Laboratory staff who fill and empty pipettes all day need a cordless, one-handed electric pipette controller, with a desk stand to park it upright between jobs. Squeezing a rubber bulb tires the hand and gives poor control. The user must be able to draw, stop, let liquid run out under its own weight, or blow the last drop out, all with the fingers of the holding hand. Full speed must be adjustable.

Liquid drawn too far must not reach the inside of the handpiece. Anything it can wet must come off without tools and either be replaced or survive an autoclave at 121 °C for 20 minutes. The rest is wiped with 70% ethanol. Rooms are at 10 to 40 °C.

This is a middle-priced product, 20,000 a year. The maker is a plastics moulder who assembles small instruments by hand at benches, with no automatic line and no time to adjust each unit.

| Need | Target or limit |
|---|---|
| Pipettes | 0.1 to 100 mL, tops 4.8 to 8.0 mm in diameter |
| Filling | 25 mL in 7 s at most |
| Suction and pressure, blocked | 20 kPa at least |
| Finger travel and force | 6 mm and 9 N at most |
| Draining by weight alone | over at least 1 mm of finger travel |
| Pipette | goes in with 20 N at most, holds with 3 N at least |
| Handpiece | 220 g at most |
| Grip, below the controls | 55 × 40 mm at most |
| Parked height; stand width | 220 mm; 110 mm at most |
| Parked stability | stands on a 10° slope |
| Battery | 8 h shift, pumping half the time; recharged in 4 h |
| Charger | existing 5 V supply, plug 5.5 × 2.1 mm, barrel 12 mm long |
| Misuse | 20 N up the pipette, 20 N on a control |

**Design reasoning**

**One pump, and something finer than a motor to control it**

25 mL in 7 s is 0.214 L/min. At the other end, the smallest pipette holds only 0.1 mL. That span decides the mechanism.

A motor-driven syringe would be smooth, but the grip is about 28 mm wide inside, or 630 mm² of piston. 100 mL then needs a stroke of about 160 mm, and the piston rod needs that length again. It cannot fit in 220 mm. A small diaphragm pump runs continuously and has no such limit.

Its web is clamped at 7 mm radius and carried by a hub of 3.8 mm radius, so the effective area is π(7² + 7 × 3.8 + 3.8²)/3 = 94 mm². An eccentric with 0.5 mm throw gives 1 mm of stroke, or 0.094 mL a turn. At 4,000 rpm that sweeps 0.38 L/min; I expect about 0.27 after losses. At 0.3 bar the diaphragm pushes with 2.8 N, and 2.8 × 0.5 = 1.4 N mm at the crank. The bought flat motor, 24.4 mm across and 12.3 mm long, should stall near 3 N mm.

One turn nearly fills the smallest pipette, so motor speed alone cannot control it. The finger has to throttle the air. A diaphragm pump also moves air one way whichever way it turns. A second pump for blowing out would take another 41 mm of height, 235 mm in all. I keep one pump and put a valve behind each of two buttons.

**Two valves that do four jobs**

Each valve is a stepped bore with a stainless stem carrying two O-rings. The outer ring closes a vent to room air; the inner one seals the way to the pipette. The pump port lies between them, where neither ring touches it.

At rest both inner rings seal, so the liquid hangs. On the draw valve the vent closes at 1 mm of stroke, where the inner ring reaches a tapered groove that lets air past it. The switch starts the motor at 1.4 mm. At 4.2 mm the ring leaves its seat and the flow is free.

On the delivery valve the groove starts at 0.5 mm with the vent still open, so the liquid drains with the motor off. The motor starts at 2.4 mm. The vent flutes taper shut at 4.2 mm, so the blow grows with the press.

Block, stems, button cams and switch pins set the timing, and the bench has no means to adjust it. But the switches' own trip points vary, and the cams stop only 0.07 mm short of the levers' limit. These tolerances have to be added up before the moulds are cut. The rings are soft NBR, squeezed (1 − 0.825)/1 = 17.5%. A 0.6 mm wire spring of 7.5 coils gives 3.8 N at rest and 5.8 N at 5 mm. It has to beat the rings when they run dry, which I put at 2.6 N of drag, and it does.

**Where the height goes**

A nose in line under the grip would add its 55 mm to the height and leave no foot to park on. So the head sits across the top, with the nose in front of the grip and 15° off it. Motor and pump lie at the foot, valves under the fingers.

The cell is 41.5 × 30 × 6 mm. It is too wide to lie across the grip, and the motor leaves only 4 mm beside it. Above the pump, with the hoses keeping their room, it would add at least 30 mm: 224 mm. It goes in the head under a sliding lid, with the speed wheel behind it and the board underneath.

The head is then a cantilever. With 20 N up the pipette, two claws 36 mm behind the nose axis hold the head down against the rear lug at 86 mm. If the front lug helps nothing, the claws carry 20 × 86/50 = 34 N, 17 N in each shell. Two keels, 10.5 mm high from the band's underside, stiffen the blue band between nose and grip.

**Keeping liquid in the nose**

A silicone holder tapers from 9.3 to 4.3 mm over 22 mm, so an 8 mm top first touches about 6 mm in and a 4.8 mm top about 20 mm in. Above it sits a bought water-repellent disc filter with Luer spigots, then a silicone gasket. Its sleeve seals between the upper spigot and the collar. Before the polypropylene cone's shoulder lands, the holder and the gasket's flange together give by 0.4 mm. The thread therefore need not seal. Two starts of 1.5 mm pitch over 4.5 mm close it in 1.5 turns.

**Making it by moulding**

At 20,000 a year, moulds suit nearly every plastic and rubber piece. The grip is two ABS shells drawn sideways, with 2.3 mm walls and ribs mostly 1.2 mm thick at the tip. Ribs and pins locate the pump, valves, switches and socket, so each piece is laid in from one side. The valve block and pump rod are acetal. The pump head is glass-filled PBT, because it must press narrow sealing beads evenly between screws 16 mm apart; the beads sink 0.18 mm into a 0.8 mm flap sheet. Holder, gasket, diaphragm and flap sheet are pressed in silicone.

Stems and eccentric are turned, since rings and bearing need round, close diameters. Motor, ball bearing, switches, potentiometer, cell, filter, socket, O-rings and screws are bought.

The charging socket sits in the grip's foot. Contacts in the stand would be handier, but drips run down there. The barrel passes 2.3 mm of wall and 0.1 mm of gap and goes 9.5 mm into the socket: 11.9 of its 12 mm.

The stand is a hollow ABS dome, 92 mm across, over a steel disc. The disc weighs π/4 × 82² × 3.04 mm³ × 7.85 mg/mm³, about 125 g. A pipe drains the pocket.

**Order of assembly**

Pump and valves are built and the valves leak-tested on their own. Pump, socket, switches and valves go into the left shell, then hoses and the head with its board, wheel and collar. The right shell closes the grip with four screws. Cell, cover and lid follow, then gasket and loaded nose. The stand is screwed together separately.

**Check against the brief**

- Pipettes: the bore spans both top sizes. Insertion (about 15 N expected) and holding force are to be tested, first on the 4.8 mm top, which is gripped only deep in the bore.
- Filling: 25 mL at 0.27 L/min takes 5.6 s; to be tested.
- 20 kPa blocked: to be tested. Torque allows 30 kPa, but leaks and stretching rubber will take their share.
- Finger travel: met, 5 mm of the 6 allowed. Force: 6.3 N at most with greased rings. If they dry out, the spring's 3.8 N at rest and 0.4 N/mm make 3.8 + 4.2 × 0.4 + 2.6 = 8.1 N at 4.2 mm. A stiffer spring, with 4.1 N at rest and 0.55 N/mm, would make 9.1 N there, a miss. The grease still matters, for the soft spring returns the button with 3.8 N at rest against 2.6 N of dry drag, a thinner margin; press and return are both to be tested with dry rings.
- Adjustable speed: a wheel at the tail sets the width of the motor's pulses; the range is to be tested.
- Draining by weight: 0.5 to 2.4 mm nominally, less the ring's contact width; to be tested.
- Handpiece: estimated weight 1.8 N, about 185 g; to be weighed.
- Grip: met, 47.7 × 33 mm against 55 × 40.
- Parked height and stand width: met, 194 and 92 mm against 220 and 110.
- 10° slope: to be tested.
- Shift: 0.7 Ah × 3.7 V = 2.6 Wh against 0.3 W × 4 h = 1.2 Wh; to be tested. Charging at 0.35 A takes 2 h plus the final taper; to be tested.
- Charger plug: fits on nominal sizes, but with only 0.1 mm between its grip and the foot; to be tested on moulded parts.
- 20 N misuse: ribs stop the buttons; the head should bend about 0.4 mm. Both to be tested.
- Cleaning: cone, holder and gasket are polypropylene and silicone and come off by hand; the filter is replaced. Its hold on overdrawn liquid, autoclave cycles, ethanol wiping and the 10 to 40 °C range are to be tested.
- Price: not costed; moulds, bought parts and bench time must be priced before release.

Three weak spots stay open. Before the draw valve opens, its stem pushes at least 10.8 mm² × 1 mm = 11 µL towards the pipette, which is plain to see in a 0.1 mL one; a narrower seat bore and ring, which push less, have to be worked out. The housing sheds splashes but is not sealed; the buyer has yet to say whether that is enough or the seams need a gasket. And the handpiece cannot charge while parked; if the buyer wants that, the socket must move up out of the foot.

design.py (build123d, millimetres) builds the pieces and their assembly, and ends with product, the parts list, where each made piece names the folder of its shop programs. Its other words: bodies: what moves as one, the first standing still; joins: how the copies of a body hold; joints: a tree, each at 0 in the pose drawn; after: joints that move first; holds_by: the pair that keeps a setting, or hand, or load; loose: taken away before the rest moves; flexible: thin and springy; stops: copies that meet at the end of a range; loops: pins that close a linkage; followers: pushed along until they touch; springs: their two ends; order: each copy with the way it comes from, and how far; show: about six seconds of the product at work; comes_out: pulls right out; along: threaded on before the wire is fixed; prop: only held or worked on; bends: pressed aside as the other moves; yearly: how many are made in a year; spec: the ratings, loads, sizes and flows of such a product; turn: leaves its place by turning; harnesses: wires and cables with their ends, holds and runs, cut to length; tolerances: datums, sizes and fits that matter, by piece. Part 1 of 2:

FILE: design.py
"""Cordless pipette controller in its desk stand."""
from functools import cache
from math import asin, cos, degrees, pi, radians, sin, sqrt, tan

from build123d import *


UP, DOWN = (Align.CENTER, Align.CENTER, Align.MIN), (Align.CENTER, Align.CENTER, Align.MAX)
DRAFT = 0.6
LEAN = tan(radians(DRAFT))
SHUT_OFF = tan(radians(4))  # the lean of windows in which the mould's halves shut on each other
PILOT, CLEAR, BOSS = 1.8, 2.4, 5  # holes and bosses for 2.2 mm tapping screws

# Head frame: origin in the middle of the ball, z up the nose, x toward the tail.
TILT, BALL_R = 15, 22.3
HEAD = Pos(-67.5, 0, 172) * Rot(0, TILT, 0)
DECK_R, DECK_Z, SEAM = 420, -3, 0.15  # the shells meet the band on this sphere
RING_R, OVAL_L, OVAL_W, OVAL_FULL = 23, 67.5, 20, 0.4  # the band's plan: a ring and an oval
BAND_H, BAND_WALL, FLOOR = 8, 2, 1.6
CROWN, COVER_EDGE, COVER_WALL = 7.2, 0.8, 1.7
LID_X, LID_R = 42, 26  # the battery lid's curved front edge
LID_SLIDE, LAP, LAP_T, LAP_Y, DETENT_X, DETENT = 5, 2.5, 1.1, 16, 53, 0.5  # the lid slides back off its detents with about 7 N
COVER_HOOKS, LID_HOOKS, HOOK_W, HOOK_T, BARB, COVER_CATCH, LID_CATCH = (0, 36), (107,), 5, 0.9, 0.7, 3, 4.8
COVER_ROOM, LID_ROOM = 0.2, 0.03  # between barb and catch
KEEL_Y, KEEL_H, CLAW_X, CLAW_L, CLAW_Y, CLAW_DROP = (4.4, 5.6), 10.5, 36, 8, (4, 6.2, 8.6), 1.8
COLLAR_Z, CEILING_Z, THREAD_D, THREAD_P, STARTS, THREAD_L = -10, -5.2, 36, 1.5, 2, 4.5  # thread
COLLAR_SCREWS, SOCKET_R, SOCKET_Z, NOSE_PORT = [(0, -12.5), (0, 12.5)], 5.5, -1.8, (10, 0, 2.4)
CHIMNEY_R, CHIMNEY_Z, LUER_D, LUER_L = 2.6, 3.6, 3.96, 8  # room for the filter's male Luer, ISO 80369-7
TIP_Z, DIMPLES = -65, 12
FILTER_Z, FILTER_H, FILTER_D = -11.6, 4, 29
HOLDER_Z, HOLDER_R, HOLDER_TAPER = TIP_Z + 2, 8.5, 0.025

# Grip rows: front x and z, rear x and z, half width, share of the flare toward the band.
GRIP = [(-23.3, 6, 24.4, 6, 16.5, 0), (-23.3, 26, 24.4, 25, 16.5, 0), (-23.2, 46, 24.1, 43, 16.4, 0), (-22.9, 66, 23.5, 60, 16.1, 0), (-22.2, 86, 22.6, 76, 15.6, 0),
        (-20.8, 106, 21.9, 89, 15.1, 0), (-18.8, 122, 22.2, 98.5, 14.7, 0.01), (-17.5, 133, 23, 104.5, 14.5, 0.07), (-16, 140, 23, 109, 14.5, 0.25),
        *((-16, 142, 23, 112, 14.5, flare) for flare in (0.55, 0.85, 1.15))]
FULL, FOOT_Z, FOOT_R, WALL, LIP = 2.4, 12.5, 2, 2.3, 1.6  # foot and lip
RIB, RIB_END = 1.2, 22
LUGS, LUG_T, LUG_R, LUG_BORE = [(49, -10), (86, -16.1)], 3.2, 3.5, 4.55  # the band's lugs sit on the bosses of the upper two shell screws
SHELL_SCREWS = [*(HEAD * Pos(x, 0, z) for x, z in LUGS), Pos(12, 0, 62), Pos(-3, 0, FOOT_Z + 4)]
SCREW_Y, PILOT_ENDS = 3.2, (13, 13.5, 12, 12)

# Charging socket: trapped between the shells' ribs with its wires soldered on; takes a 5.5 x 2.1 plug with a 12 mm barrel
JACK, JACK_HOLE = Pos(-14, 0, FOOT_Z + WALL + 0.1), 8.1
JACK_PIN, JACK_MOUTH, JACK_WIDE, JACK_HIGH, JACK_BLOCK, JACK_LEN = 2.0, 6.4, 9, 11, 3.5, 14.5
JACK_FRONT, JACK_AXIS, JACK_DEEP, JACK_SLEEVE, JACK_SIDE, JACK_TAB = 13.7, 6.5, 9.5, 6, [4.7, 3], [2.4, 0.4, 3.5]
LEAF = Pos(0, JACK_DEEP - JACK_FRONT, JACK_AXIS - JACK_MOUTH / 2)  # where its contact spring leaves the body
LEAF_W, LEAF_ROOT, LEAF_L, LEAF_NOSE, LEAF_PRESS = 5, 1.5, 7, 1, 0.4  # the plug's barrel bends the spring aside

PLUG_D, PLUG_BORE, PLUG_L, PLUG_EDGE, PLUG_GRIP_R, PLUG_GRIP_L = 5.5, 2.1, 12, 0.5, 5, 22  # IEC 60130-10 type A with a long barrel
LIFT, PLUG_HEADING, PLUG_SWING, PLUG_IN = 90, 45, 90, 15

# Valve frame: origin in the upper barrel's mouth, x along the stroke.
VALVE = HEAD * Pos(72, 0, -36.8)
VALVES = [(0, 0), (4.5, -24)]  # x and z of the draw and the delivery valve
BUTTON_R, BUTTON_X, STROKE, LUG_X = 7.75, -26.5, 5, -6.4  # stroke and lugs
RINGS, BORES, GROOVES, GROOVE_W = (2.6, 12), (4.7, 3.7), (3.05, 2.05), 1.3  # soft, greased vent and seat O-rings, squeezed 17%: they drag 0.8 N, 2.6 if dry
SEAT_X, OPEN, LEAD_IN = 11.2, 4.2, 1.1  # the seat starts behind the port, and its ring leaves it at this stroke
VENTS = [(1, 0.36), (OPEN, 0.1)]  # the stroke that shuts a valve's vent flutes, and the slope at which they run out
FLUTE_TIP, RUN_OUT = 0.04, 1.4  # the flutes end in points, so that the vent ring climbs no step
METERS = [(1, 0.05), (0.5, 0.14)]  # the stroke that opens its metering groove, and the groove's taper
MOUTH_R, BARREL_R, GALLERY_X, BLOCK_X, OUTLET_Z = 2.75, 4.3, 20, 24, 8.5
BLOCK_W, GALLERY_W, GALLERY_DEEP, SHEAR, SHEAR_DEEP = 10.6, 7, 2.1, 0.2, 1.1  # the cap's shear joint for ultrasonic welding
PORT_X, PORT_SLANT, PORT_L, AIR_R = 9.3, 29, 9.5, 0.6
SPIGOT_R, SPIGOT_L, CREST_D = 1.4, 5.5, 3.25  # barbs for hose of 2.5 bore
PLAY, STEM_END, STEM_EDGE, SHANK_D, SHANK, SHOULDER_D, WAIST_X, WAIST_D = 0.06, 13.8, 0.3, 3, (-15, -7), 4.2, 4, 3.3
SPRING_D, SPRING_WIRE, SPRING_L, SPRING_FREE, SPRING_COILS = 7.8, 0.6, 13, 22.4, 7.5  # 3.8 to 5.8 N, soft enough to press with dry rings
CAM_W, CAM_X, CAM_RISE, CAM_R, SWITCH_Y = 3.4, 5.5, tan(radians(50)), 2, -1.3
# The levers are free at 7.8 over the switches' holes, trip at 6.4 and must stay above 5.83; the cams take them to 5.9.
SWITCHES = [VALVE * Pos(x + late, SWITCH_Y, z - 13.7) for (x, z), late in zip(VALVES, (12.4, 13.4))]  # close at 1.4 and 2.4 mm
SWITCH_T, SWITCH_PINS, SWITCH_TAGS, PLUNGER_X, LEVER_PIN = 5.8, (-3.25, 3.25), (5.08, 0, -5.08), 1.5, (5.4, 0, 5.3)  # tags: common, open, closed

# Pump frame: origin on the motor's front, the shaft points to -x.
PUMP = Pos(1, 0, 28)
MOTOR_R, MOTOR_L, MOTOR_SCREWS, WASHER_T = 12.2, 12.3, [(-8.5, 0), (8.5, 0)], 0.5
ROD_X, THROW, PLATE_T = -6.5, 0.5, 2  # 0.094 mL a turn; 0.3 bar takes 1.4 N mm at the peak, and the motor stalls at 3
BEARING_BORE, BEARING_D, BEARING_W, EYE_R = 5, 9, 3, 5.9  # the big end runs on an MR95ZZ ball bearing
EYE_BORE, EYE_LIMITS = BEARING_D - 0.1, [-0.06, 0.03]  # the rod still grips the bearing when warm and damp
CRANK_D, CRANK_BORE, CRANK_EDGE, HUB_D, HUB_L = BEARING_BORE + 0.004, 2.03, 0.2, 5.8, 2.5  # k5 in the bearing; retaining compound holds 300 N mm on the shaft
PUMP_W, PUMP_PITCH, CHAMBER_R, RIM_R, RIM_H = 22, 16, 7, 8.6, 1.2
TABLE_Z, CHAMBER_Z, FLAP_Z, JOINT_Z, TOP_Z, HOSE_Z = 14, 16.5, 19.2, 20, 23, 28.5  # levels of the stack
KNOB = [(0, 13), (1.5, 13), (1.5, 14.2), (2.2, 14.2), (2.2, 15), (1.8, 15.4), (0, 15.4)]  # the rod's head
KNOB_SEAT = [(0, 15.4), (1.6, 15.4), (2, 15), (2, 14.45), (1.3, 14.45), (1.3, 13)]  # undersize, so that no stroke is lost
INLET, OUTLET, SHEET, SHEET_T = (-3.5, 2.5), (3.5, 2.5), (16, 12, 3, 1), JOINT_Z - FLAP_Z  # unlike corners key the sheet
FLAP_W, FLAP_ROOM, FLAP_ROOT, BEAD_H = 2.8, 4.4, -2.5, 0.18

BOARD_Z, BOARD_T, BOARD_SCREWS = -23.7, 1.2, [(108.5, -6.5), (108.5, 6.5)]
BOARD_EDGE = [(80, 12), (103, 10.8), (111, 9.3), (121, 4.4), (133.1, 1.7)]
LAMP_X, LAMP_Y, LAMP_Z, LAMP_R, LAMP_L, LENS_R, LENS_T = 84, 12.3, -22.2, 1.25, 2.7, 1.8, 0.9
LOOM_PLUG_X, CELL_PLUG_X = 101.5, 113
WHEEL_X, WHEEL_R, WHEEL_H, POT_H = 127.2, 9.2, 5.2, 2.7
WELL_Z, JOURNAL, STOP_Z, STOP_ANGLE, WHEEL_TURN = (0.3, 1.2), (4.8, 6.4), (2.8, 3.9), 12, 110  # the band carries and stops the wheel
WHEEL_SEAT = Pos(WHEEL_X, 0, BOARD_Z + BOARD_T)
WHEEL = HEAD * WHEEL_SEAT
CELL_X, CELL, PAD, PAD_T, PAD_SQUEEZE = 80, (41.5, 30, 6), (20, 12, 2), 7, 0.8  # the foam pad is drawn free, sunk into cell and lid

STAND_R, SKIRT_R, STAND_Z, STAND_WALL, STAND_EDGE, FEET_H, FEET_R = 46.8, 45.8, -5, 2.2, 1, 3, 35.5
BASE_T, BASE_R, STAND_SCREW_R, DRAIN_R, DRAIN_HOLE = 2, 43.6, 34.5, 3.2, 7
POCKET_GAP, SUMP_R, SUMP_DEEP, GUTTER_Y = 0.4, 12, 0.8, 15.5
BALLAST_Z, BALLAST_D, BALLAST_T, BALLAST_HOLE = FEET_H + 2 * BASE_T, 82, 3.04, 3.2


def deck_z(x, y=0, h=0):
    return DECK_Z - DECK_R + sqrt((DECK_R + h) ** 2 - x * x - y * y)


def deck(h=0):
    """All that lies under the level h above the band's underside."""
    return Pos(0, 0, DECK_Z - DECK_R) * Rot(90, 0, 0) * Solid.make_sphere(DECK_R + h)


def ball(inset=0):
    return Rot(0, 90, 0) * Solid.make_sphere(BALL_R - inset)


def block(x0, x1, y0, y1, z0, z1):
    return Solid.make_box(x1 - x0, y1 - y0, z1 - z0, Plane((x0, y0, z0)))


def pin(radius, start, way, length, lean=0):
    """A round pin that grows by lean along its way."""
    plane = Plane(start, z_dir=way)
    return Solid.make_cone(radius, radius + lean * length, length, plane) if lean else Solid.make_cylinder(radius, length, plane)


def pilot(start, way, depth):
    return pin(PILOT / 2, start, way, depth, -LEAN)


def spigot(tip, way, length):
    """A barbed hose spigot, from its tip to its root."""
    nose, cone = 1.25, 1.8
    return pin(nose, tip, way, cone, (CREST_D / 2 - nose) / cone) + pin(SPIGOT_R, Vector(tip) + Vector(way) * cone, way, length - cone)


def sector(r0, r1, z0, z1, half):
    """Part of a ring, reaching the angle half to each side of +x."""
    return Rot(0, 0, -half) * Solid.revolve(Face(Wire.make_polygon([(r0, 0, z0), (r1, 0, z0), (r1, 0, z1), (r0, 0, z1)])), 2 * half, Axis.Z)


def on_deck(x, h):
    """The frame that lies on the level h at x."""
    return Pos(x, 0, deck_z(x, 0, h)) * Rot(0, degrees(asin(x / DECK_R)), 0)


CELL_SEAT, CLAW = on_deck(CELL_X, FLOOR + 0.1), on_deck(CLAW_X, -CLAW_DROP)


def drafted(x0, x1, y0, y1, z0, z1, lean=LEAN):
    """A block with these sizes at z0 that grows toward z1."""
    ends = ((z0, 0), (z1, lean * abs(z1 - z0)))
    return Solid.make_loft([Wire.make_polygon([(x0 - g, y0 - g, z), (x1 + g, y0 - g, z), (x1 + g, y1 + g, z), (x0 - g, y1 + g, z)]) for z, g in ends], True)


def rib(x0, x1, z0, z1, tip):
    """A shell rib from its tip out to the wall at +y."""
    return Rot(90, 0, 0) * drafted(x0, x1, z0, z1, -tip, -RIB_END)


def both(solids):
    return [side for s in solids for side in (s, s.mirror(Plane.XZ))]


def oval(t, inset):
    return OVAL_L - (OVAL_L - inset) * cos(t), (OVAL_W - inset) * sin(t) * sqrt(1 + OVAL_FULL * cos(t) ** 2)


def fullness(x):
    """The square of the oval's width at x, as a share of its greatest."""
    s = x / OVAL_L - 1
    return (1 - s * s) * (1 + OVAL_FULL * s * s)


def grip_point(row, t):
    x0, z0, x1, z1, half, flare = row
    r = (abs(cos(t)) ** FULL + abs(sin(t)) ** FULL) ** (-1 / FULL)
    s, (x, y) = (1 - r * cos(t)) / 2, oval(t, 0.8)
    rim = (HEAD * Pos(x, y, deck_z(x, y))).position
    return Vector(x0 + s * (x1 - x0), half * r * sin(t), z0 + s * (z1 - z0)) * (1 - flare) + rim * flare


def skin(grid, inset):
    """A smooth face through rows of points, or the face that lies inset behind it."""
    face = Face.make_surface_from_array_of_points(grid, min_deg=3)
    return skin([[p - face.normal_at(p) * inset for p in row] for row in grid], 0) if inset else face


@cache
def grip(inset):
    """The +y half of the grip, running a little past the seam."""
    face = skin([[grip_point(row, k * pi / 16) for k in range(-3, 20)] for row in GRIP], inset)
    foot = FOOT_Z + inset
    side = Wire.make_polygon([(-57, -2, foot), (-57, 30, foot + 32 * LEAN), (-57, 30, 200), (-57, -2, 200)])
    stock = Solid.extrude(Face(side), (160, 0, 0)) & HEAD * deck(inset / 4 - SEAM)
    half = min(stock.split(face, Keep.ALL), key=lambda s: s.volume)
    sole = half.faces().sort_by(Axis.Z)[0]
    return half.fillet(FOOT_R - inset, [e for e in sole.edges() if e.center().Y > 0]) if inset < FOOT_R else half


@cache
def crown(inset):
    high = lambda x, y: BAND_H + COVER_EDGE + CROWN * (fullness(x) - (y / OVAL_W) ** 2)
    face = skin([[Vector(x, y, deck_z(x, y, high(x, y))) for y in range(-24, 25, 6)] for x in range(0, 151, 10)], inset)
    return min(block(8, 140, -21, 21, -60, 30).split(face, Keep.ALL), key=lambda s: s.center().Z)


@cache
def keyhole(inset, lean):
    """The band's plan as a tall prism that narrows upward by lean."""
    with BuildPart() as prism:
        for z in (-30, 25):
            with BuildSketch(Plane.XY.offset(z)) as plan:
                with BuildLine():
                    Spline([oval(k * pi / 16, inset + z * lean) for k in range(32)], periodic=True)
                make_face()
                Circle(RING_R - inset - z * lean)
                fillet(plan.vertices().filter_by(lambda v: abs(v.Y) > 1), 7 + inset)
        loft(ruled=True)
    return prism.part


def guides(right):
    """Ribs that hold the band's claws, the buttons, valve block, switches, pump and socket."""
    slot, out = CAM_W / 2 + 0.25, []
    for x, z in VALVES:
        barrel = pin(BARREL_R + 0.05, (x, 0, z), (1, 0, 0), 20, LEAN)
        rails = (-18, LUG_X, 0.3), (LUG_X - 1, 1, 3.4)  # the first stops the button's return, the second braces the rib that stops its stroke
        out += [rib(x + a, x + b, z + w - RIB / 2, z + w + RIB / 2, tip) for w in (-9.1, 9.1) for a, b, tip in rails]
        out += [rib(a, a + RIB, z - w, z + w, slot) - barrel for a, w in ((x + 0.05, 9.1), (GALLERY_X - RIB - 0.05, 5.8))]
        out.append(rib(BLOCK_X + 1.55, BLOCK_X + 1.55 + RIB, z - 4, z + 4, 1))
    out = [VALVE * s for s in out]
    end = CLAW_L / 2 + 0.4
    ledge = (-end - RIB, end + RIB, 0.05, 1.3), (-end - RIB, -end, -6, 1), (end, end + RIB, -6, 1)
    out += [HEAD * CLAW * rib(*sizes, CLAW_Y[1] + 0.2) for sizes in ledge]
    for place in SWITCHES:
        if right:
            out.append(place * rib(4.4, 4.4 + RIB, -1, 3.5, SWITCH_T / 2 + 0.05))
        else:
            seat = [rib(-5, 5, -1.1, 1.1, SWITCH_T / 2), *(pin(0.97, (x, -1.5, 0), (0, 1, 0), 5) for x in SWITCH_PINS)]
            out += [Pos(0, -2 * SWITCH_Y, 0) * place * s for s in seat]
    back, front = ROD_X + PUMP_W / 2 + 0.12, ROD_X - PUMP_W / 2 - 0.08
    out += [PUMP * s for s in (rib(back, back + RIB, -16, TOP_Z, 4) - pin(MOTOR_R + 0.1, (0, 0, 0), (1, 0, 0), 9), rib(front - RIB, front, TABLE_Z, TOP_Z, 4))]
    out += [PUMP * rib(ROD_X - 3, ROD_X + 3, z, z + RIB, 9) for z in (TABLE_Z - RIB - 0.05, TOP_Z + 0.05)]
    half = JACK_WIDE / 2 + 0.08
    sides = [(-1, 6, JACK_AXIS + 0.08)] if right else [(-1, JACK_LEN + 4, half), (JACK_LEN + 0.1, JACK_LEN + 7, -1)]
    return out + [JACK * s for s in (rib(half, half + RIB, -1, 7, 1), rib(-9, -half, 2, 2 + RIB, 1.4), *(rib(-RIB / 2, RIB / 2, *side) for side in sides))]


def rim_reliefs():
    """Where the shells' rim clears the wheel's well and the board."""
    return [WHEEL * Rot(90, 0, 0) * drafted(-10, 7, z, 5, -y, 3) for z, y in ((WELL_Z[0] - 0.25, 10.3), (-BOARD_T - 0.5, 4.6))]


def shell(right):
    """A grip shell, built at +y. The right one has the screw wells and the groove, the left one the bosses and the lip."""
    screws = [(p.position, LUG_T / 2 + 0.08 if k < len(LUGS) else 0 if right else -LIP - 0.08) for k, p in enumerate(SHELL_SCREWS)]
    with BuildPart() as room:
        add(grip(WALL))
        add(guides(right), mode=Mode.SUBTRACT)
        add([pin(3.6 if right else BOSS / 2 + 0.2 * (y > 0), p + (0, y, 0), (0, 1, 0), RIB_END, LEAN) for p, y in screws], mode=Mode.SUBTRACT)
    with BuildPart() as half:
        add(grip(0))
        if right:
            split(bisect_by=Plane.XZ, keep=Keep.BOTTOM)
            add(grip(WALL / 2 - 0.1) & block(-99, 99, -1, LIP + 0.1, 0, 200), mode=Mode.SUBTRACT)
        else:
            add(block(-99, 99, -3, SEAM, 0, 200) - grip(WALL / 2), mode=Mode.SUBTRACT)  # leaves a fine groove at the seam
            split(bisect_by=Plane.XZ.offset(LIP + 0.1), keep=Keep.BOTTOM)
        add(room.part, mode=Mode.SUBTRACT)
        add(HEAD * ball(-SEAM), mode=Mode.SUBTRACT)
        add([VALVE * pin(BUTTON_R + 0.3, (x - 1, 0, z), (-1, 0, 0), 16) for x, z in VALVES], mode=Mode.SUBTRACT)
        add(JACK * pin(JACK_HOLE / 2, (0, 0, 0.5), (0, 0, -1), 4), mode=Mode.SUBTRACT)
        for relief in rim_reliefs():
            add(relief, mode=Mode.SUBTRACT)
        for (p, y), reach in zip(screws, PILOT_ENDS):
            if right:
                add([pin(CLEAR / 2, p, (0, 1, 0), 4), pin(2.3, p + (0, SCREW_Y, 0), (0, 1, 0), RIB_END, LEAN)], mode=Mode.SUBTRACT)
            else:
                if y > 0:  # the boss goes on through the band's lug
                    add(pin(LUG_BORE / 2 - 0.07, p - (0, y, 0), (0, 1, 0), 2 * y, LEAN))
                add(pilot(p - (0, abs(y), 0), (0, 1, 0), reach + abs(y)), mode=Mode.SUBTRACT)
        if right:
            add([HEAD * pin(r, (LAMP_X, LAMP_Y + y, LAMP_Z), (0, 1, 0), 9) for r, y in ((LAMP_R + 0.04, 0), (LENS_R + 0.1, LAMP_L))], mode=Mode.SUBTRACT)
    return half.part


def make_right_shell():
    return shell(True)


def make_left_shell():
    return shell(False).mirror(Plane.XZ)


def hook_place(x):
    """y of a hook's outer face and z of its catch."""
    slide, high = (LID_SLIDE, LID_CATCH) if x in LID_HOOKS else (0, COVER_CATCH)
    y = (OVAL_W * sqrt(min(fullness(x - HOOK_W / 2), fullness(x + HOOK_W / 2 + slide))) if x else RING_R - 0.15) - BAND_WALL - 1
    return y, deck_z(x, y, high)


def hook_window(x):
    y, z = hook_place(x)
    return drafted(x - HOOK_W / 2 - 0.2, x + HOOK_W / 2 + 0.2, y - (0.2 if x in LID_HOOKS else HOOK_T + 1.1), y + 5, z + 0.3, z - 6, SHUT_OFF)


def claw_window():
    return block(CLAW_X - CLAW_L / 2, CLAW_X + CLAW_L / 2, *CLAW_Y[1:], -9, 0) & CLAW * block(-9, 9, 0, 12, 0, 9)


def claw():
    """Hooks under a shell's ledge, so that the grip's horn takes the pipette's push."""
    x0, x1 = CLAW_X - CLAW_L / 2, CLAW_X + CLAW_L / 2
    with BuildPart() as foot:
        with BuildSketch(Plane.XZ.offset(-CLAW_Y[2])):
            Polygon((x0, deck_z(x0, 0, -2.8)), (x1, deck_z(x1, 0, -3.7)), (x1, deck_z(x1, 0, 1)), (x0, deck_z(x0, 0, 1)), align=None)
        extrude(amount=CLAW_Y[2] - CLAW_Y[0])
        add(claw_window(), mode=Mode.SUBTRACT)
        chamfer(foot.edges().group_by(Axis.Y)[-1].sort_by(Axis.Z)[-1], 0.4)
    return foot.part


def wheel_well(z):
    """Open to the top for the wheel, and to the tail for the thumb and for spills."""
    return WHEEL_SEAT * (pin(WHEEL_R + 0.3, (0, 0, z), (0, 0, 1), 12, LEAN) + drafted(1.2, 12, -12, 12, z, z + 12))


def board_plan(gap):
    with BuildSketch() as plan:
        Polygon(*[(x, -y) for x, y in BOARD_EDGE], *BOARD_EDGE[::-1], align=None)
        if gap:
            offset(amount=gap)
    return plan.sketch.face()


def board_room():
    """For the board's tongue, under the wheel's well."""
    return Solid.extrude(Pos(0, 0, BOARD_Z + BOARD_T + WELL_Z[0]) * board_plan(0.35), (0, 0, -4)) & WHEEL_SEAT * block(-4, 9, -9, 9, -9, 9)


def make_band():
    hooks, plug_x = COVER_HOOKS + LID_HOOKS, CELL_PLUG_X + 0.5
    with BuildPart() as openings:  # for the collar's port, the hose and the hooks
        with BuildSketch(Plane.XY.offset(-26)):
            Circle(7.8)
            for x, long in ((8, 12), (57.5, 11)):
                with Locations((x, 0)):
                    RectangleRounded(long, 6.6, 2)
        extrude(amount=27)
        add(both([claw_window(), *(hook_window(x) for x in hooks)]))
    with BuildPart() as detent:
        with BuildSketch(Plane.XY.offset(deck_z(DETENT_X, 0, 1))):
            with Locations((DETENT_X + 0.65, KEEL_Y[1] + 0.4 + DETENT)):
                Polygon((0, 0), (-1.45, -1.2), (1.45, -1.2), align=None)
        extrude(amount=3)
    keel = drafted(12, CELL_X - 19.5, *KEEL_Y, 8, -8) & deck(KEEL_H)  # carries the pipette's push to claws and lugs
    with BuildPart() as room:
        add(keyhole(BAND_WALL, -LEAN))
        add([deck(FLOOR), *both([keel])], mode=Mode.SUBTRACT)
        fillet(room.faces().filter_by(GeomType.SPHERE).sort_by(SortBy.AREA)[-1].edges(), FLOOR / 2)  # roots of the rim and the keels
        add(openings.part & keyhole(BAND_WALL - 0.1, LEAN))
        add(both(block(x - 2, x + 2, y + 0.15, y + 5, z, z + 1.5) for x in hooks for y, z in [hook_place(x)]), mode=Mode.SUBTRACT)
        side = CELL[1] / 2 + 0.5  # ribs round the cell
        bay = [(CELL_X - 20, 5, 11), (CELL_X - 10, side, OVAL_W), (CELL_X + 12, side, OVAL_W), (CELL_X + 23.5, -4, 4)]
        add(both(drafted(x, x + 1, y0, y1, deck_z(x, y0, 5), deck_z(x, y0, 1)) for x, y0, y1 in bay), mode=Mode.SUBTRACT)
        add(WHEEL_SEAT * pin(WHEEL_R + 1.3, (0, 0, -6), (0, 0, 1), 10, -LEAN), mode=Mode.SUBTRACT)
    with BuildPart() as band:
        add(keyhole(0, 0.02) & deck(BAND_H))
        add(deck(), mode=Mode.SUBTRACT)
        fillet(band.faces().filter_by(GeomType.SPHERE).edges(), 0.7)
        add(room.part, mode=Mode.SUBTRACT)
        kerb = drafted(plug_x - 3.9, plug_x + 3.9, -5.6, 5.6, deck_z(plug_x, 0, 4.6), -22) - deck(FLOOR / 2)  # keeps spills off the cell's plug
        cup = WHEEL_SEAT * (pin(WHEEL_R + 1.3, (0, 0, WELL_Z[0]), (0, 0, 1), 4, LEAN) & block(-12, -1.5, -12, 12, 0, 5)) & deck(FLOOR - 0.4)
        add([*both([keel - deck(BAND_H - 1), claw(), detent.part]), kerb, cup, CELL_SEAT * block(-16, 16, -10, 10, -1, 0)])
        add([wheel_well(WELL_Z[1]), board_room(), drafted(plug_x - 2.7, plug_x + 2.7, -4.4, 4.4, -23, -12)], mode=Mode.SUBTRACT)
        add(WHEEL_SEAT * (pin(JOURNAL[1], (0, 0, WELL_Z[1]), (0, 0, 1), STOP_Z[1] - 0.1 - WELL_Z[1]) - sector(1, 8, *STOP_Z, WHEEL_TURN + STOP_ANGLE)))
        add([pin(BOSS / 2, (x, y, 4.5), (0, 0, -1), 7, LEAN) for x, y in COLLAR_SCREWS] + [pin(BOSS / 2, (x, y, BOARD_Z + BOARD_T), (0, 0, 1), 6.4, LEAN) for x, y in BOARD_SCREWS])
        for x, z in LUGS:
            add([drafted(x - LUG_R, x + LUG_R, -LUG_T / 2, LUG_T / 2, z, z + 8) & deck(FLOOR / 2), pin(LUG_R, (x, -LUG_T / 2, z), (0, 1, 0), LUG_T)])
        add([pilot((x, y, DECK_Z - 1), (0, 0, 1), 9) for x, y in COLLAR_SCREWS] + [pilot((x, y, BOARD_Z), (0, 0, 1), 10) for x, y in BOARD_SCREWS], mode=Mode.SUBTRACT)
        add([pin(LUG_BORE / 2, (x, -2, z), (0, 1, 0), 4) for x, z in LUGS] + [WHEEL_SEAT * pin(JOURNAL[0], (0, 0, STOP_Z[1]), (0, 0, -1), 8, -LEAN)], mode=Mode.SUBTRACT)
    return band.part


def under_rim(x):
    """What lies under the small flat of the rim over a hook's barb."""
    return Pos(x, 0, deck_z(x, hook_place(x)[0] - 1, BAND_H)) * Rot(0, degrees(asin(x / DECK_R)), 0) * block(-3, 5, -60, 60, -12, 0)


def hook(x):
    y, z = hook_place(x)
    catch = z - (LID_ROOM if x in LID_HOOKS else COVER_ROOM)
    with BuildPart() as arm:
        add(drafted(x - HOOK_W / 2, x + HOOK_W / 2, y - HOOK_T, y, z - 2.2, z + 14))
        add(block(x - 2.3, x + 2.3, y - 0.5, y + 1.2, z, z + 14) - under_rim(x))
        add(crown(0.6) if x else ball(0.6), mode=Mode.INTERSECT)
        with BuildSketch(Plane.YZ.offset(x)):  # the cover's barbs snap in once; the lid's slide under their catches without bending
            Polygon((y - 0.5, z - 2.05), (y, z - 2.05), (y + BARB, z - 0.85), (y + BARB, catch), (y - 0.5, catch), align=None)
        extrude(amount=2, both=True)
    return arm.part


def lid_plan(grow):
    """A tall prism of all that lies behind the lid's seam."""
    with BuildPart() as prism:
        with BuildSketch(Plane.XY.offset(-30)):
            SlotCenterPoint((LID_X + LID_R + 50, 0), (LID_X + LID_R, 0), 2 * (LID_R + grow))
        extrude(amount=60)
    return prism.part


def top(lid):
    """The domed top, parted into cover and battery lid."""
    with BuildPart() as cap:
        add(crown(0) & keyhole(1, 0.02))
        add(ball())
        add(deck(BAND_H), mode=Mode.SUBTRACT)
        add(crown(COVER_WALL) & keyhole(BAND_WALL + 0.2, 0.02), mode=Mode.SUBTRACT)
        add(ball(COVER_WALL), mode=Mode.SUBTRACT)
        add(lid_plan(-0.25 * lid), mode=Mode.INTERSECT if lid else Mode.SUBTRACT)
        for x in LID_HOOKS if lid else COVER_HOOKS:
            add(under_rim(x), mode=Mode.SUBTRACT)
            add(both([hook(x)]))
    return cap.part


def make_cover():
    return top(False)


def make_battery_lid():
    with BuildPart() as lap:  # lies under the cover's edge: it holds the lid down and sheds spills
        add((lid_plan(LAP) - lid_plan(-1.6)) & block(0, LID_X + 12, -LAP_Y, LAP_Y, -9, 20))
        add(crown(COVER_WALL - 0.5), mode=Mode.INTERSECT)
        add(crown(COVER_WALL + SEAM + LAP_T), mode=Mode.SUBTRACT)
        add(block(30, 60, -18, 18, -9, 20) - lid_plan(-SEAM) - crown(COVER_WALL + SEAM), mode=Mode.SUBTRACT)
    with BuildPart() as skirt:  # closes the band over the speed wheel and keeps the wheel on
        add(pin(8.8, (-2.2, 0, WHEEL_H + 0.2), (0, 0, 1), 9, LEAN) - pin(7.6, (-2.2, 0, WHEEL_H), (0, 0, 1), 10, -LEAN))
        add(drafted(-5, 9, -10, 10, WHEEL_H, 15), mode=Mode.INTERSECT)
    finger = drafted(DETENT_X - 3.4, DETENT_X, KEEL_Y[1] + 0.4, KEEL_Y[1] + 1.4, deck_z(DETENT_X, 0, 2.5), 12)  # rides over a detent at 1.1% strain
    with BuildPart() as lid:
        add(top(True))
        add([lap.part, *(s & crown(0.6) for s in (*both([finger]), WHEEL_SEAT * skirt.part))])
        with BuildSketch():  # thumb grooves
            for k in range(3):
                with Locations((LID_X + 7 + 2.5 * k, 0)):
                    SlotOverall(8 + 2 * k, 1.2, rotation=90)
        add(extrude(amount=20, mode=Mode.PRIVATE) - crown(0.4), mode=Mode.SUBTRACT)
    return lid.part


def make_collar():
    rim, hub = deck_z(BALL_R), SOCKET_R + 1.8
    edge, foot, seat = (sqrt(BALL_R**2 - rim**2), rim), (20, COLLAR_Z), (hub, deck_z(hub))
    with BuildPart() as collar:
        with BuildSketch(Plane.YZ):
            with BuildLine():
                RadiusArc(seat, edge, DECK_R)
                RadiusArc(edge, foot, BALL_R)
                Polyline(foot, (THREAD_D / 2, COLLAR_Z), (THREAD_D / 2, CEILING_Z), (SOCKET_R + 0.04, CEILING_Z), (SOCKET_R, SOCKET_Z), (CHIMNEY_R + 0.1, SOCKET_Z),
                         (CHIMNEY_R, CHIMNEY_Z), (0, CHIMNEY_Z), (0, CHIMNEY_Z + 1.5), (CHIMNEY_R + 1.5, CHIMNEY_Z + 1.5), (CHIMNEY_R + 1.6, -0.2), (hub - 0.1, -0.2), seat)
            make_face()
        revolve()
        add(spigot(NOSE_PORT, (-1, 0, 0), 6.5))
        add(pin(AIR_R, NOSE_PORT, (-1, 0, 0), NOSE_PORT[0]), mode=Mode.SUBTRACT)
        with Locations(COLLAR_SCREWS):
            Hole(CLEAR / 2)
    return collar.part


def seat_r(z):
    """The cone's bore, in which the holder lies."""
    return HOLDER_R + HOLDER_TAPER * (z - HOLDER_Z)


def make_cone():
    top_z = COLLAR_Z + THREAD_L
    outline = [(5.1, TIP_Z, 0.5), (10.4, TIP_Z, 1.5), (11.4, -20.7, 9), (18.5, -12.8, 5), (19.65, COLLAR_Z - 0.7, 1), (19.7, COLLAR_Z, 0),
               (THREAD_D / 2, COLLAR_Z, 0), (THREAD_D / 2, top_z, 0), (15.9, top_z, 0), (15.7, -12.3, 2), (seat_r(-19.4), -19.4, 10), (HOLDER_R, HOLDER_Z, 0.4), (5, HOLDER_Z, 0)]
    with BuildPart() as cone:
        with BuildSketch(Plane.XZ) as section:
            Polygon(*[p[:2] for p in outline], align=None)
            for r, z, corner in outline:
                if corner:
                    fillet(section.vertices().sort_by_distance((r, z, 0))[0], corner)
        revolve()
        with BuildSketch(Plane.XZ, mode=Mode.PRIVATE) as lens:
            Ellipse(5.2, 2.2)
            split(bisect_by=Plane.XZ)
        dimple = Pos(16, 0, -17.6) * Rot(0, -48, 0) * Solid.revolve(lens.sketch.face(), 360, Axis.X)
        add([Rot(0, 0, 360 * (k + 0.5) / DIMPLES) * dimple for k in range(DIMPLES)], mode=Mode.SUBTRACT)
    return cone.part


def make_holder():
    core, fin, pitch = 6.5, 1.6, 4.4
    outside = [(HOLDER_R - 0.6, HOLDER_Z), (seat_r(HOLDER_Z + 1), HOLDER_Z + 1), (seat_r(HOLDER_Z + 2.5), HOLDER_Z + 2.5), (core, HOLDER_Z + 2.5)]
    for k, tight in enumerate([-0.05] * 8 + [0.1]):  # only the top fin grips the cone, so the holder comes out on the filter
        z = HOLDER_Z + 5 + k * pitch
        outside += [(core, z), (seat_r(z) + tight, z), (seat_r(z + fin) + tight, z + fin), (core, z + fin)]
    with BuildPart() as holder:
        with BuildSketch(Plane.XZ):  # serological pipette nose: 9.3 to 4.3 over 22; the top grips the filter's Luer spigot
            Polygon((4.65, HOLDER_Z), *outside, (core, FILTER_Z), (1.8, FILTER_Z), (1.8, FILTER_Z - 9), (2.15, HOLDER_Z + 22), align=None)
        revolve()
    return holder.part


def make_filter():
    with BuildPart() as disc:
        Cylinder(FILTER_D / 2, FILTER_H, align=UP)
        chamfer(disc.edges().filter_by(GeomType.CIRCLE), 0.8)
        add([pin(LUER_D / 2, (0, 0, z), (0, 0, way), LUER_L, 0.03) for z, way in ((-LUER_L, 1), (FILTER_H + LUER_L, -1))])  # 6% Luer tapers
        Hole(1.1)
    return disc.part


def make_gasket():
    face = FILTER_Z + FILTER_H - 0.4  # the flange cushions the filter; the sleeve seals between its spigot and the collar
    with BuildPart() as gasket:
        with BuildSketch(Plane.XZ):
            Polygon((2.4, face), (7.5, face), (7.5, CEILING_Z), (SOCKET_R + 0.35, CEILING_Z), (SOCKET_R + 0.35, SOCKET_Z - 0.8), (SOCKET_R - 0.4, SOCKET_Z),
                    (1.7, SOCKET_Z), (1.7, face + 1), align=None)
        revolve()
    return gasket.part


def make_button():
    dish = lambda grow: pin(17 + grow, (BUTTON_X - 15, -10, 0), (0, 1, 0), 20)
    with BuildPart() as room:  # cored round the stem's boss and the spring's seat
        add(pin(BUTTON_R - 1.5, (-STROKE, 0, 0), (-1, 0, 0), 22, -LEAN))
        add([dish(1.6), pin(2.7, (SHANK[1], 0, 0), (-1, 0, 0), 20, LEAN)], mode=Mode.SUBTRACT)
        add([Rot(a, 0, 0) * Rot(0, 90, 0) * drafted(-7, 7, -0.5, 0.5, -SPRING_L, BUTTON_X) for a in (45, 135)], mode=Mode.SUBTRACT)
    with BuildPart() as cam:  # works the switch, keeps the button from turning and clears the hose
        add(Rot(0, 90, 0) * drafted(5, BUTTON_R, -CAM_W / 2, CAM_W / 2, CAM_X + 2, BUTTON_X + 2))
        with BuildSketch(Plane.XZ):
            Polygon((CAM_X - 1, -BUTTON_R - CAM_RISE), (CAM_X + 4, -BUTTON_R - CAM_RISE), (CAM_X + 4, 4 * CAM_RISE - BUTTON_R), align=None)
        extrude(amount=3, both=True, mode=Mode.SUBTRACT)
        fillet(cam.edges().sort_by_distance((CAM_X, 0, -BUTTON_R))[0], CAM_R)  # lets the switch's force fade, so that the button's only rises
        add([block(BUTTON_X, LUG_X + 0.5, -3, 3, -9, -6.8), Rot(PORT_SLANT, 0, 0) * Rot(0, 90, 0) * drafted(0, 12, -2.5, 2.5, 1, 12)], mode=Mode.SUBTRACT)
    with BuildPart() as button:
        add(pin(BUTTON_R, (-STROKE, 0, 0), (-1, 0, 0), 23, -LEAN))
        add(dish(0), mode=Mode.SUBTRACT)
        fillet(button.faces().filter_by(GeomType.CYLINDER).edges(), 0.6)
        add(room.part, mode=Mode.SUBTRACT)
        add([cam.part, block(LUG_X, -STROKE, -3, 3, 6.6, 9.5), block(LUG_X, -STROKE, -3, 3, -9.5, -6.6)])
        add(pin(SHANK_D / 2 - 0.05, (SHANK[1], 0, 0), (-1, 0, 0), 8.5), mode=Mode.SUBTRACT)  # takes the stem's knurled shank
        add(pin(1.3, (SHANK[0], 0, 0), (-1, 0, 0), 7.5, -0.02), mode=Mode.SUBTRACT)
    return button.part


def make_stem():
    """Its body and its tip run in the two bores and centre the rings."""
    body, tip = ((d - PLAY) / 2 for d in BORES)
    steps = [(SHANK_D / 2, *SHANK), (body, SHANK[1], RINGS[0]), (SHOULDER_D / 2, RINGS[0], WAIST_X), (WAIST_D / 2, WAIST_X, RINGS[1]), (tip, RINGS[1], STEM_END)]
    with BuildPart() as stem:
        with BuildSketch(Plane.XZ) as section:
            Polygon((0, SHANK[0]), *[(r, z) for r, *ends in steps for z in ends], (0, STEM_END), align=None)
            chamfer(section.vertices().filter_by(lambda v: v.X > 0 and not SHANK[0] + 1 < v.Y < STEM_END - 1), STEM_EDGE)
            with Locations([(d / 2, z) for d, z in zip(GROOVES, RINGS)]):
                Rectangle(2, GROOVE_W, align=(Align.MIN, Align.CENTER), mode=Mode.SUBTRACT)
        revolve()
    return stem.part


def make_spring():
    with BuildPart() as spring:  # the fitted coil's envelope
        Cylinder(SPRING_D / 2, SPRING_L, align=UP)
        Hole(SPRING_D / 2 - SPRING_WIRE)
    return spring.part


PORT_WAY = Vector(0, sin(radians(PORT_SLANT)), -cos(radians(PORT_SLANT)))
PORTS = [Vector(x + PORT_X, 0, z) + PORT_WAY * PORT_L for x, z in VALVES]
GALLERY_PORT = (GALLERY_X - SPIGOT_L, 0, OUTLET_Z)


def gallery(wide, x, deep):
    """A drafted slot over both valves and the outlet to the nose."""
    with BuildPart() as slot:
        with BuildSketch(Plane.YZ.offset(x)):
            SlotCenterPoint((0, (OUTLET_Z + VALVES[1][1]) / 2), (0, OUTLET_Z), wide)
            with Locations((0, OUTLET_Z + wide / 2 - 2)):
                Rectangle(12, 5, align=(Align.CENTER, Align.MIN), mode=Mode.SUBTRACT)
        extrude(amount=deep, taper=1)
    return slot.part

def make_valve_block():
    """Drawing: the vent shuts, the pump starts and the groove meters. Delivering: the groove meters the drain, the pump starts, and the closing vent meters its air."""
    vent_r, bore_r, end = BORES[0] / 2, BORES[1] / 2, RINGS[1] + OPEN
    with BuildPart() as body:
        add(gallery(BLOCK_W, GALLERY_X, BLOCK_X - GALLERY_X))
        add([pin(BARREL_R, (x, 0, z), (1, 0, 0), GALLERY_X - x, LEAN) for x, z in VALVES])
        add([spigot(p, -PORT_WAY, SPIGOT_L) for p in PORTS] + [spigot(GALLERY_PORT, (1, 0, 0), SPIGOT_L)])
        add(gallery(GALLERY_W, BLOCK_X, -GALLERY_DEEP), mode=Mode.SUBTRACT)
        for (x, z), (shuts, slope), (opens, taper) in zip(VALVES, VENTS, METERS):
            with BuildSketch(Plane.XZ.shift_origin((x, 0, z))):
                Polygon((0, 0), (BLOCK_X - x, 0), (BLOCK_X - x, bore_r + 0.7), (end + LEAD_IN, bore_r + 0.6), (end, bore_r), (SEAT_X, bore_r),
                        (RINGS[0] + STROKE + 0.6, vent_r), (0.7, vent_r), (0, MOUTH_R), align=None)
            revolve(axis=Axis((0, 0, z), (1, 0, 0)), mode=Mode.SUBTRACT)
            knee = RINGS[0] + shuts - RUN_OUT
            flute = pin(FLUTE_TIP, (knee + RUN_OUT, 0, vent_r), (-1, 0, 0), RUN_OUT, slope) + pin(FLUTE_TIP + slope * RUN_OUT, (knee, 0, vent_r), (-1, 0, 0), knee, 0.1)
            groove = pin(0.02, (RINGS[1] + opens, 0, bore_r), (1, 0, 0), BLOCK_X - x - RINGS[1] - GALLERY_DEEP, taper)
            add([Pos(x, 0, z) * s for s in (groove, *(Rot(a, 0, 0) * flute for a in (0, 120, 240)))], mode=Mode.SUBTRACT)
        add([pin(AIR_R, p, -PORT_WAY, PORT_L) for p in PORTS] + [pin(AIR_R, GALLERY_PORT, (1, 0, 0), 9)], mode=Mode.SUBTRACT)
    return body.part


def make_valve_cap():
    """As moulded: the tongue's tip finds the gallery, and its oversize root melts into the wall."""
    with BuildPart() as cap:
        add([gallery(GALLERY_W + 2 * SHEAR, BLOCK_X, -SHEAR_DEEP), gallery(GALLERY_W - 0.1, BLOCK_X, -SHEAR_DEEP - 0.5)])
        add(gallery(GALLERY_W - 1.8, BLOCK_X - 2, 2), mode=Mode.SUBTRACT)
        add(gallery(BLOCK_W, BLOCK_X, 1.5))
    return cap.part


def pump_plate(z0, z1):
    """A plate of the pump's stack, about the diaphragm's axis."""
    with BuildPart() as plate:
        with BuildSketch(Plane.XY.offset(z0)):
            RectangleRounded(PUMP_W, PUMP_W, 3)
        extrude(amount=z1 - z0, taper=DRAFT)
    return plate.part


PUMP_SCREWS = [(x * PUMP_PITCH / 2, y * PUMP_PITCH / 2) for x in (-1, 1) for y in (-1, 1)]


def pump_key(gap, lean=LEAN):
    """A tab of the bracket that narrows upward by lean; chamber and head go over it only one way."""
    edge = PUMP_W / 2 - 0.15
    return drafted(1.5 - gap, 4.5 + gap, edge - 1 - gap, edge + 5 * gap, TOP_Z - 1 + 10 * gap, CHAMBER_Z - 0.5, lean)


def make_pump_bracket():
    with BuildPart() as bracket:
        add([pump_plate(TABLE_Z, CHAMBER_Z), pump_key(0)])
        with Locations((0, 0, CHAMBER_Z)):
            CounterBoreHole(CHAMBER_R, RIM_R + 0.4, RIM_H)
        for z, grow in ((-5, 0), (TABLE_Z, 0.2)):  # the motor's wall
            with BuildSketch(Plane.XY.offset(z)):
                with Locations((-ROD_X, 0)):
                    Rectangle(PLATE_T + grow - 0.05, PUMP_W - 0.6 + 2 * grow, align=(Align.MAX, Align.CENTER))
        loft()
        add([pin(2.4, (x, y, 11.5), (0, 0, 1), 2.5, LEAN) for x, y in PUMP_SCREWS])
        add([pilot((x, y, CHAMBER_Z), (0, 0, -1), 5) for x, y in PUMP_SCREWS], mode=Mode.SUBTRACT)
        with BuildSketch(Plane.YZ):
            Circle(3.05)
            with Locations(MOTOR_SCREWS):
                Circle(1.1)
        extrude(amount=8, mode=Mode.SUBTRACT)
    return bracket.part


def flap_room(port, z0, z1, wide=FLAP_ROOM):
    with BuildPart() as room:
        with BuildSketch(Plane.XY.offset(z0)):
            SlotCenterPoint((port[0], 0), port, wide)
        extrude(amount=z1 - z0)
    return room.part


def flap_blank(gap):
    long, wide, large, small = SHEET
    with BuildPart() as blank:
        with BuildSketch(Plane.XY.offset(FLAP_Z)) as plan:
            Rectangle(long + 2 * gap, wide + 2 * gap)
            fillet(plan.vertices().group_by(Axis.Y)[0], large + gap)
            fillet(plan.vertices().group_by(Axis.Y)[-1], small + gap)
        extrude(amount=SHEET_T)
    return blank.part


def make_pump_chamber():
    with BuildPart() as chamber:
        add(pump_plate(CHAMBER_Z, JOINT_Z))
        add([pin(CHAMBER_R, (0, 0, CHAMBER_Z), (0, 0, 1), THROW + 0.4, -0.1), flap_room(INLET, CHAMBER_Z, FLAP_Z), flap_blank(0.25), pump_key(0.3, -LEAN)], mode=Mode.SUBTRACT)
        add([pin(r, (*p, 0), (0, 0, 1), JOINT_Z) for p, r in ((OUTLET, AIR_R), *((p, CLEAR / 2) for p in PUMP_SCREWS))], mode=Mode.SUBTRACT)
    return chamber.part


def make_pump_head():
    with BuildPart() as head:
        add(pump_plate(JOINT_Z, TOP_Z))
        for port in (INLET, OUTLET):  # a bead seals round each flap
            bead = flap_room(port, JOINT_Z - BEAD_H, JOINT_Z, FLAP_ROOM + 1.8) - flap_room(port, 0, TOP_Z, FLAP_ROOM + 0.6)
            add([bead, spigot((*port, HOSE_Z), (0, 0, -1), HOSE_Z - TOP_Z)])
        add([flap_room(OUTLET, JOINT_Z, JOINT_Z + 0.9), pump_key(0.15)], mode=Mode.SUBTRACT)
        add([pin(AIR_R, (*p, 0), (0, 0, 1), HOSE_Z) for p in (INLET, OUTLET)] + [pin(CLEAR / 2, (*p, 0), (0, 0, 1), TOP_Z) for p in PUMP_SCREWS], mode=Mode.SUBTRACT)
    return head.part


def make_flap_sheet():
    with BuildPart() as sheet:
        add(flap_blank(0))
        for port in (INLET, OUTLET):  # a U-shaped slit frees each flap
            add((flap_room(port, 0, TOP_Z) - flap_room(port, 0, TOP_Z, FLAP_W)) & block(-9, 9, FLAP_ROOT, 9, 0, TOP_Z), mode=Mode.SUBTRACT)
    return sheet.part


def make_diaphragm():
    """Drawn at mid-stroke; its hub is buttoned over the rod's head."""
    seat, proud = CHAMBER_Z - RIM_H, CHAMBER_Z + 0.3
    web = [(3.8, CHAMBER_Z - 0.55), (5.3, CHAMBER_Z - 1.05), (CHAMBER_R - 0.3, CHAMBER_Z - 0.6)]
    with BuildPart() as diaphragm:
        with BuildSketch(Plane.XZ):
            Polygon(*KNOB_SEAT, (3.6, KNOB[0][1]), *web, (CHAMBER_R, seat), (RIM_R, seat), (RIM_R, seat + 0.5), (RIM_R - 0.7, proud), (CHAMBER_R + 0.4, proud),
                    (CHAMBER_R, CHAMBER_Z - 0.05), *[(r, z + 0.55) for r, z in web[::-1]], (0, CHAMBER_Z), align=None)
        revolve()
    return diaphragm.part


def make_rod():
    with BuildPart() as rod:
        with BuildSketch(Plane.YZ):
            Polygon((-2, 0), (2, 0), (1.5, 10.8), (3.2, 11.8), (3.2, KNOB[0][1]), (-3.2, KNOB[0][1]), (-3.2, 11.8), (-1.5, 10.8), align=None)
        extrude(amount=1.6, both=True)
        add(pin(EYE_R, (-1.6, 0, 0), (1, 0, 0), BEARING_W + 0.9))
        with Locations(Plane.ZY.offset(1.6)):  # the bearing is pressed in against a lip
            CounterBoreHole(BEARING_D / 2 - 0.45, EYE_BORE / 2, 1.6 + BEARING_W / 2)
        with BuildSketch(Plane.YZ):
            Polygon(*KNOB, align=None)
        revolve()
    return rod.part


def make_eccentric():
    with BuildPart() as crank:
        add([pin(CRANK_D / 2, (BEARING_W / 2, THROW, 0), (-1, 0, 0), BEARING_W), pin(HUB_D / 2, (BEARING_W / 2, THROW, 0), (1, 0, 0), HUB_L)])
        chamfer(crank.edges().sort_by(Axis.X)[0], CRANK_EDGE)
        add(pin(CRANK_BORE / 2, (-BEARING_W / 2, 0, 0), (1, 0, 0), BEARING_W + HUB_L), mode=Mode.SUBTRACT)
    return crank.part


def make_board():
    with BuildPart() as board:
        extrude(board_plan(0), amount=BOARD_T)
        with Locations(BOARD_SCREWS):
            Hole(CLEAR / 2)
    return board.part


def make_speed_wheel():
    with BuildPart() as wheel:
        add(pin(WHEEL_R, (0, 0, WELL_Z[1] + 0.1), (0, 0, 1), WHEEL_H - WELL_Z[1] - 0.1, -0.02))
        fillet(wheel.edges().sort_by(Axis.Z)[-1], 0.9)
        add([Rot(0, 0, 15 * k + 7.5) * pin(0.55, (WHEEL_R + 0.2, 0, 0), (0, 0, 1), 6, 0.02) for k in range(24)], mode=Mode.SUBTRACT)
        add(pin(JOURNAL[1] + 0.1, (0, 0, 0), (0, 0, 1), STOP_Z[1]), mode=Mode.SUBTRACT)
        add([sector(JOURNAL[0], JOURNAL[1] + 0.5, STOP_Z[0] + 0.15, STOP_Z[1], STOP_ANGLE), pin(1.8, (0, 0, POT_H + 0.5), (0, 0, 1), 1, 0.3)])
        with BuildSketch(Plane.XY.offset(POT_H + 0.5)):  # floats in the rotor and only turns it
            RegularPolygon(0.95, 6, major_radius=False)
        extrude(amount=-2.4)
    return wheel.part


def make_cell_pad():
    with BuildPart() as pad:
        with BuildSketch():
            RectangleRounded(*PAD)
        extrude(amount=PAD_T)
    return pad.part


def make_light_pipe():
    with BuildPart() as pipe:
        Cylinder(LAMP_R, LAMP_L, align=UP)
        add(pin(LENS_R, (0, 0, LAMP_L), (0, 0, 1), LENS_T))
    return pipe.part


def pocket(grow=0):
    """The grip's section with a gap round it, opening upward from a rounded floor."""
    x0, _, x1, _, half, _ = GRIP[0]
    gap = POCKET_GAP + grow
    with BuildPart() as well:
        for z, g in ((FOOT_Z - grow, gap), (45, gap + 1.3)):
            with BuildSketch(Plane.XY.offset(z)):
                with BuildLine():
                    Spline([grip_point((x0 - g, 0, x1 + g, 0, half + g, 0), k * pi / 14) for k in range(28)], periodic=True)
                make_face()
        loft(ruled=True)
        fillet(well.faces().sort_by(Axis.Z)[0].edges(), STAND_WALL / 2 + grow)
    return well.part


def dome(inset=0):
    return Pos(0, 0, STAND_Z) * Rot(0, 90, 0) * Solid.make_sphere(STAND_R - inset)


STAND_SCREWS = [p.position for p in PolarLocations(STAND_SCREW_R, 4)]


def make_stand():
    with BuildPart() as room:
        add(dome(STAND_WALL))
        add(pocket(STAND_WALL), mode=Mode.SUBTRACT)
        add([pin(BOSS / 2, p + (0, 0, BALLAST_Z + BALLAST_T), (0, 0, 1), 25, LEAN) for p in STAND_SCREWS], mode=Mode.SUBTRACT)
        fillet(room.faces().filter_by(GeomType.SPHERE).edges().filter_by(GeomType.BSPLINE), 0.6)
    with BuildPart() as stand:
        add(dome())
        add(pin(SKIRT_R, (0, 0, FEET_H), (0, 0, 1), STAND_R, -LEAN), mode=Mode.INTERSECT)
        chamfer(stand.faces().sort_by(Axis.Z)[0].edges(), STAND_EDGE)
        add(pocket(), mode=Mode.SUBTRACT)
        fillet(stand.faces().filter_by(GeomType.SPHERE).edges().filter_by_position(Axis.Z, 28, 45), 0.9)
        add(room.part, mode=Mode.SUBTRACT)
        add(pin(SUMP_R, (0, 0, FOOT_Z - SUMP_DEEP), (0, 0, 1), 1, 1), mode=Mode.SUBTRACT)  # clears the gate marks on the grip's foot
        add(pin(DRAIN_R, (0, 0, FEET_H), (0, 0, 1), FOOT_Z - FEET_H - 1, LEAN))  # a gutter and a pipe drain the pocket
        add([block(-1.5, 1.5, -GUTTER_Y, GUTTER_Y, FOOT_Z - SUMP_DEEP, FOOT_Z + 1), pin(DRAIN_R - 1.3, (0, 0, FEET_H), (0, 0, 1), FOOT_Z, -LEAN)], mode=Mode.SUBTRACT)
        with BuildSketch(Plane.XZ):  # the notches in the pocket's rim
            Polygon((0, 41), (6, 36.5), (16, 34.8), (16.5, 41), align=None)
        extrude(amount=30, both=True, mode=Mode.SUBTRACT)
        add([pilot(p + (0, 0, BALLAST_Z + BALLAST_T), (0, 0, 1), 13) for p in STAND_SCREWS], mode=Mode.SUBTRACT)
    return stand.part


def make_stand_base():
    with BuildPart() as base:
        Cylinder(BASE_R, BASE_T, align=UP)
        chamfer(base.edges().sort_by(Axis.Z)[-1], 1.2)
        Hole(DRAIN_HOLE / 2)
        with Locations(STAND_SCREWS):  # cups sink the screw heads and carry the ballast
            Cone(4.3, 4.2, 2 * BASE_T, align=UP)
            Cone(2.5, 2.4, BASE_T, align=UP, mode=Mode.SUBTRACT)
            Hole(CLEAR / 2)
    return base.part


def make_ballast():
    with BuildPart() as ballast:
        Cylinder(BALLAST_D / 2, BALLAST_T, align=UP)
        Hole(DRAIN_HOLE / 2)
        with Locations(STAND_SCREWS):
            Hole(BALLAST_HOLE / 2)
    return ballast.part


# Bought parts.
def make_screw(d, length, head_d, head_h, point):
    with BuildPart() as screw:
        with BuildSketch(Plane.XZ):
            Polygon((0, -length), (d / 2 - point / 2, -length), (d / 2, point - length), (d / 2, 0), (head_d / 2, 0), (head_d / 2, head_h / 2),
                    (head_d / 3, head_h), (0, head_h), align=None)
        revolve()
        with BuildSketch(Plane.XY.offset(head_h)):
            Rectangle(2.2, 0.5)
            Rectangle(0.5, 2.2)
        extrude(amount=-1, mode=Mode.SUBTRACT)
    return screw.part


def make_motor():
    with BuildPart() as motor:
        add([pin(MOTOR_R, (0, 0, 0), (1, 0, 0), MOTOR_L - 2.5), pin(MOTOR_R - 0.5, (1, 0, 0), (1, 0, 0), MOTOR_L - 1), pin(3, (-1.2, 0, 0), (1, 0, 0), MOTOR_L + 2.4)])
        add([pin(1.02, (-2, 0, 0), (1, 0, 0), 4.2), *(pin(1, (0, *p), (1, 0, 0), 3) for p in MOTOR_SCREWS)], mode=Mode.SUBTRACT)
        add(both([block(MOTOR_L, MOTOR_L + 2.5, 7.8, 8.2, -1.2, 1.2)]))
    return motor.part


def make_race(bore, outside):
    with BuildPart() as race:
        Cylinder(outside / 2, BEARING_W)
        Hole(bore / 2)
        chamfer(race.edges().filter_by(GeomType.CIRCLE), 0.15)
    return race.part


def make_washer():
    with BuildPart() as washer:  # a wave washer pressed flat
        Cylinder(2.5, WASHER_T, align=UP)
        Hole(1.1)
    return washer.part
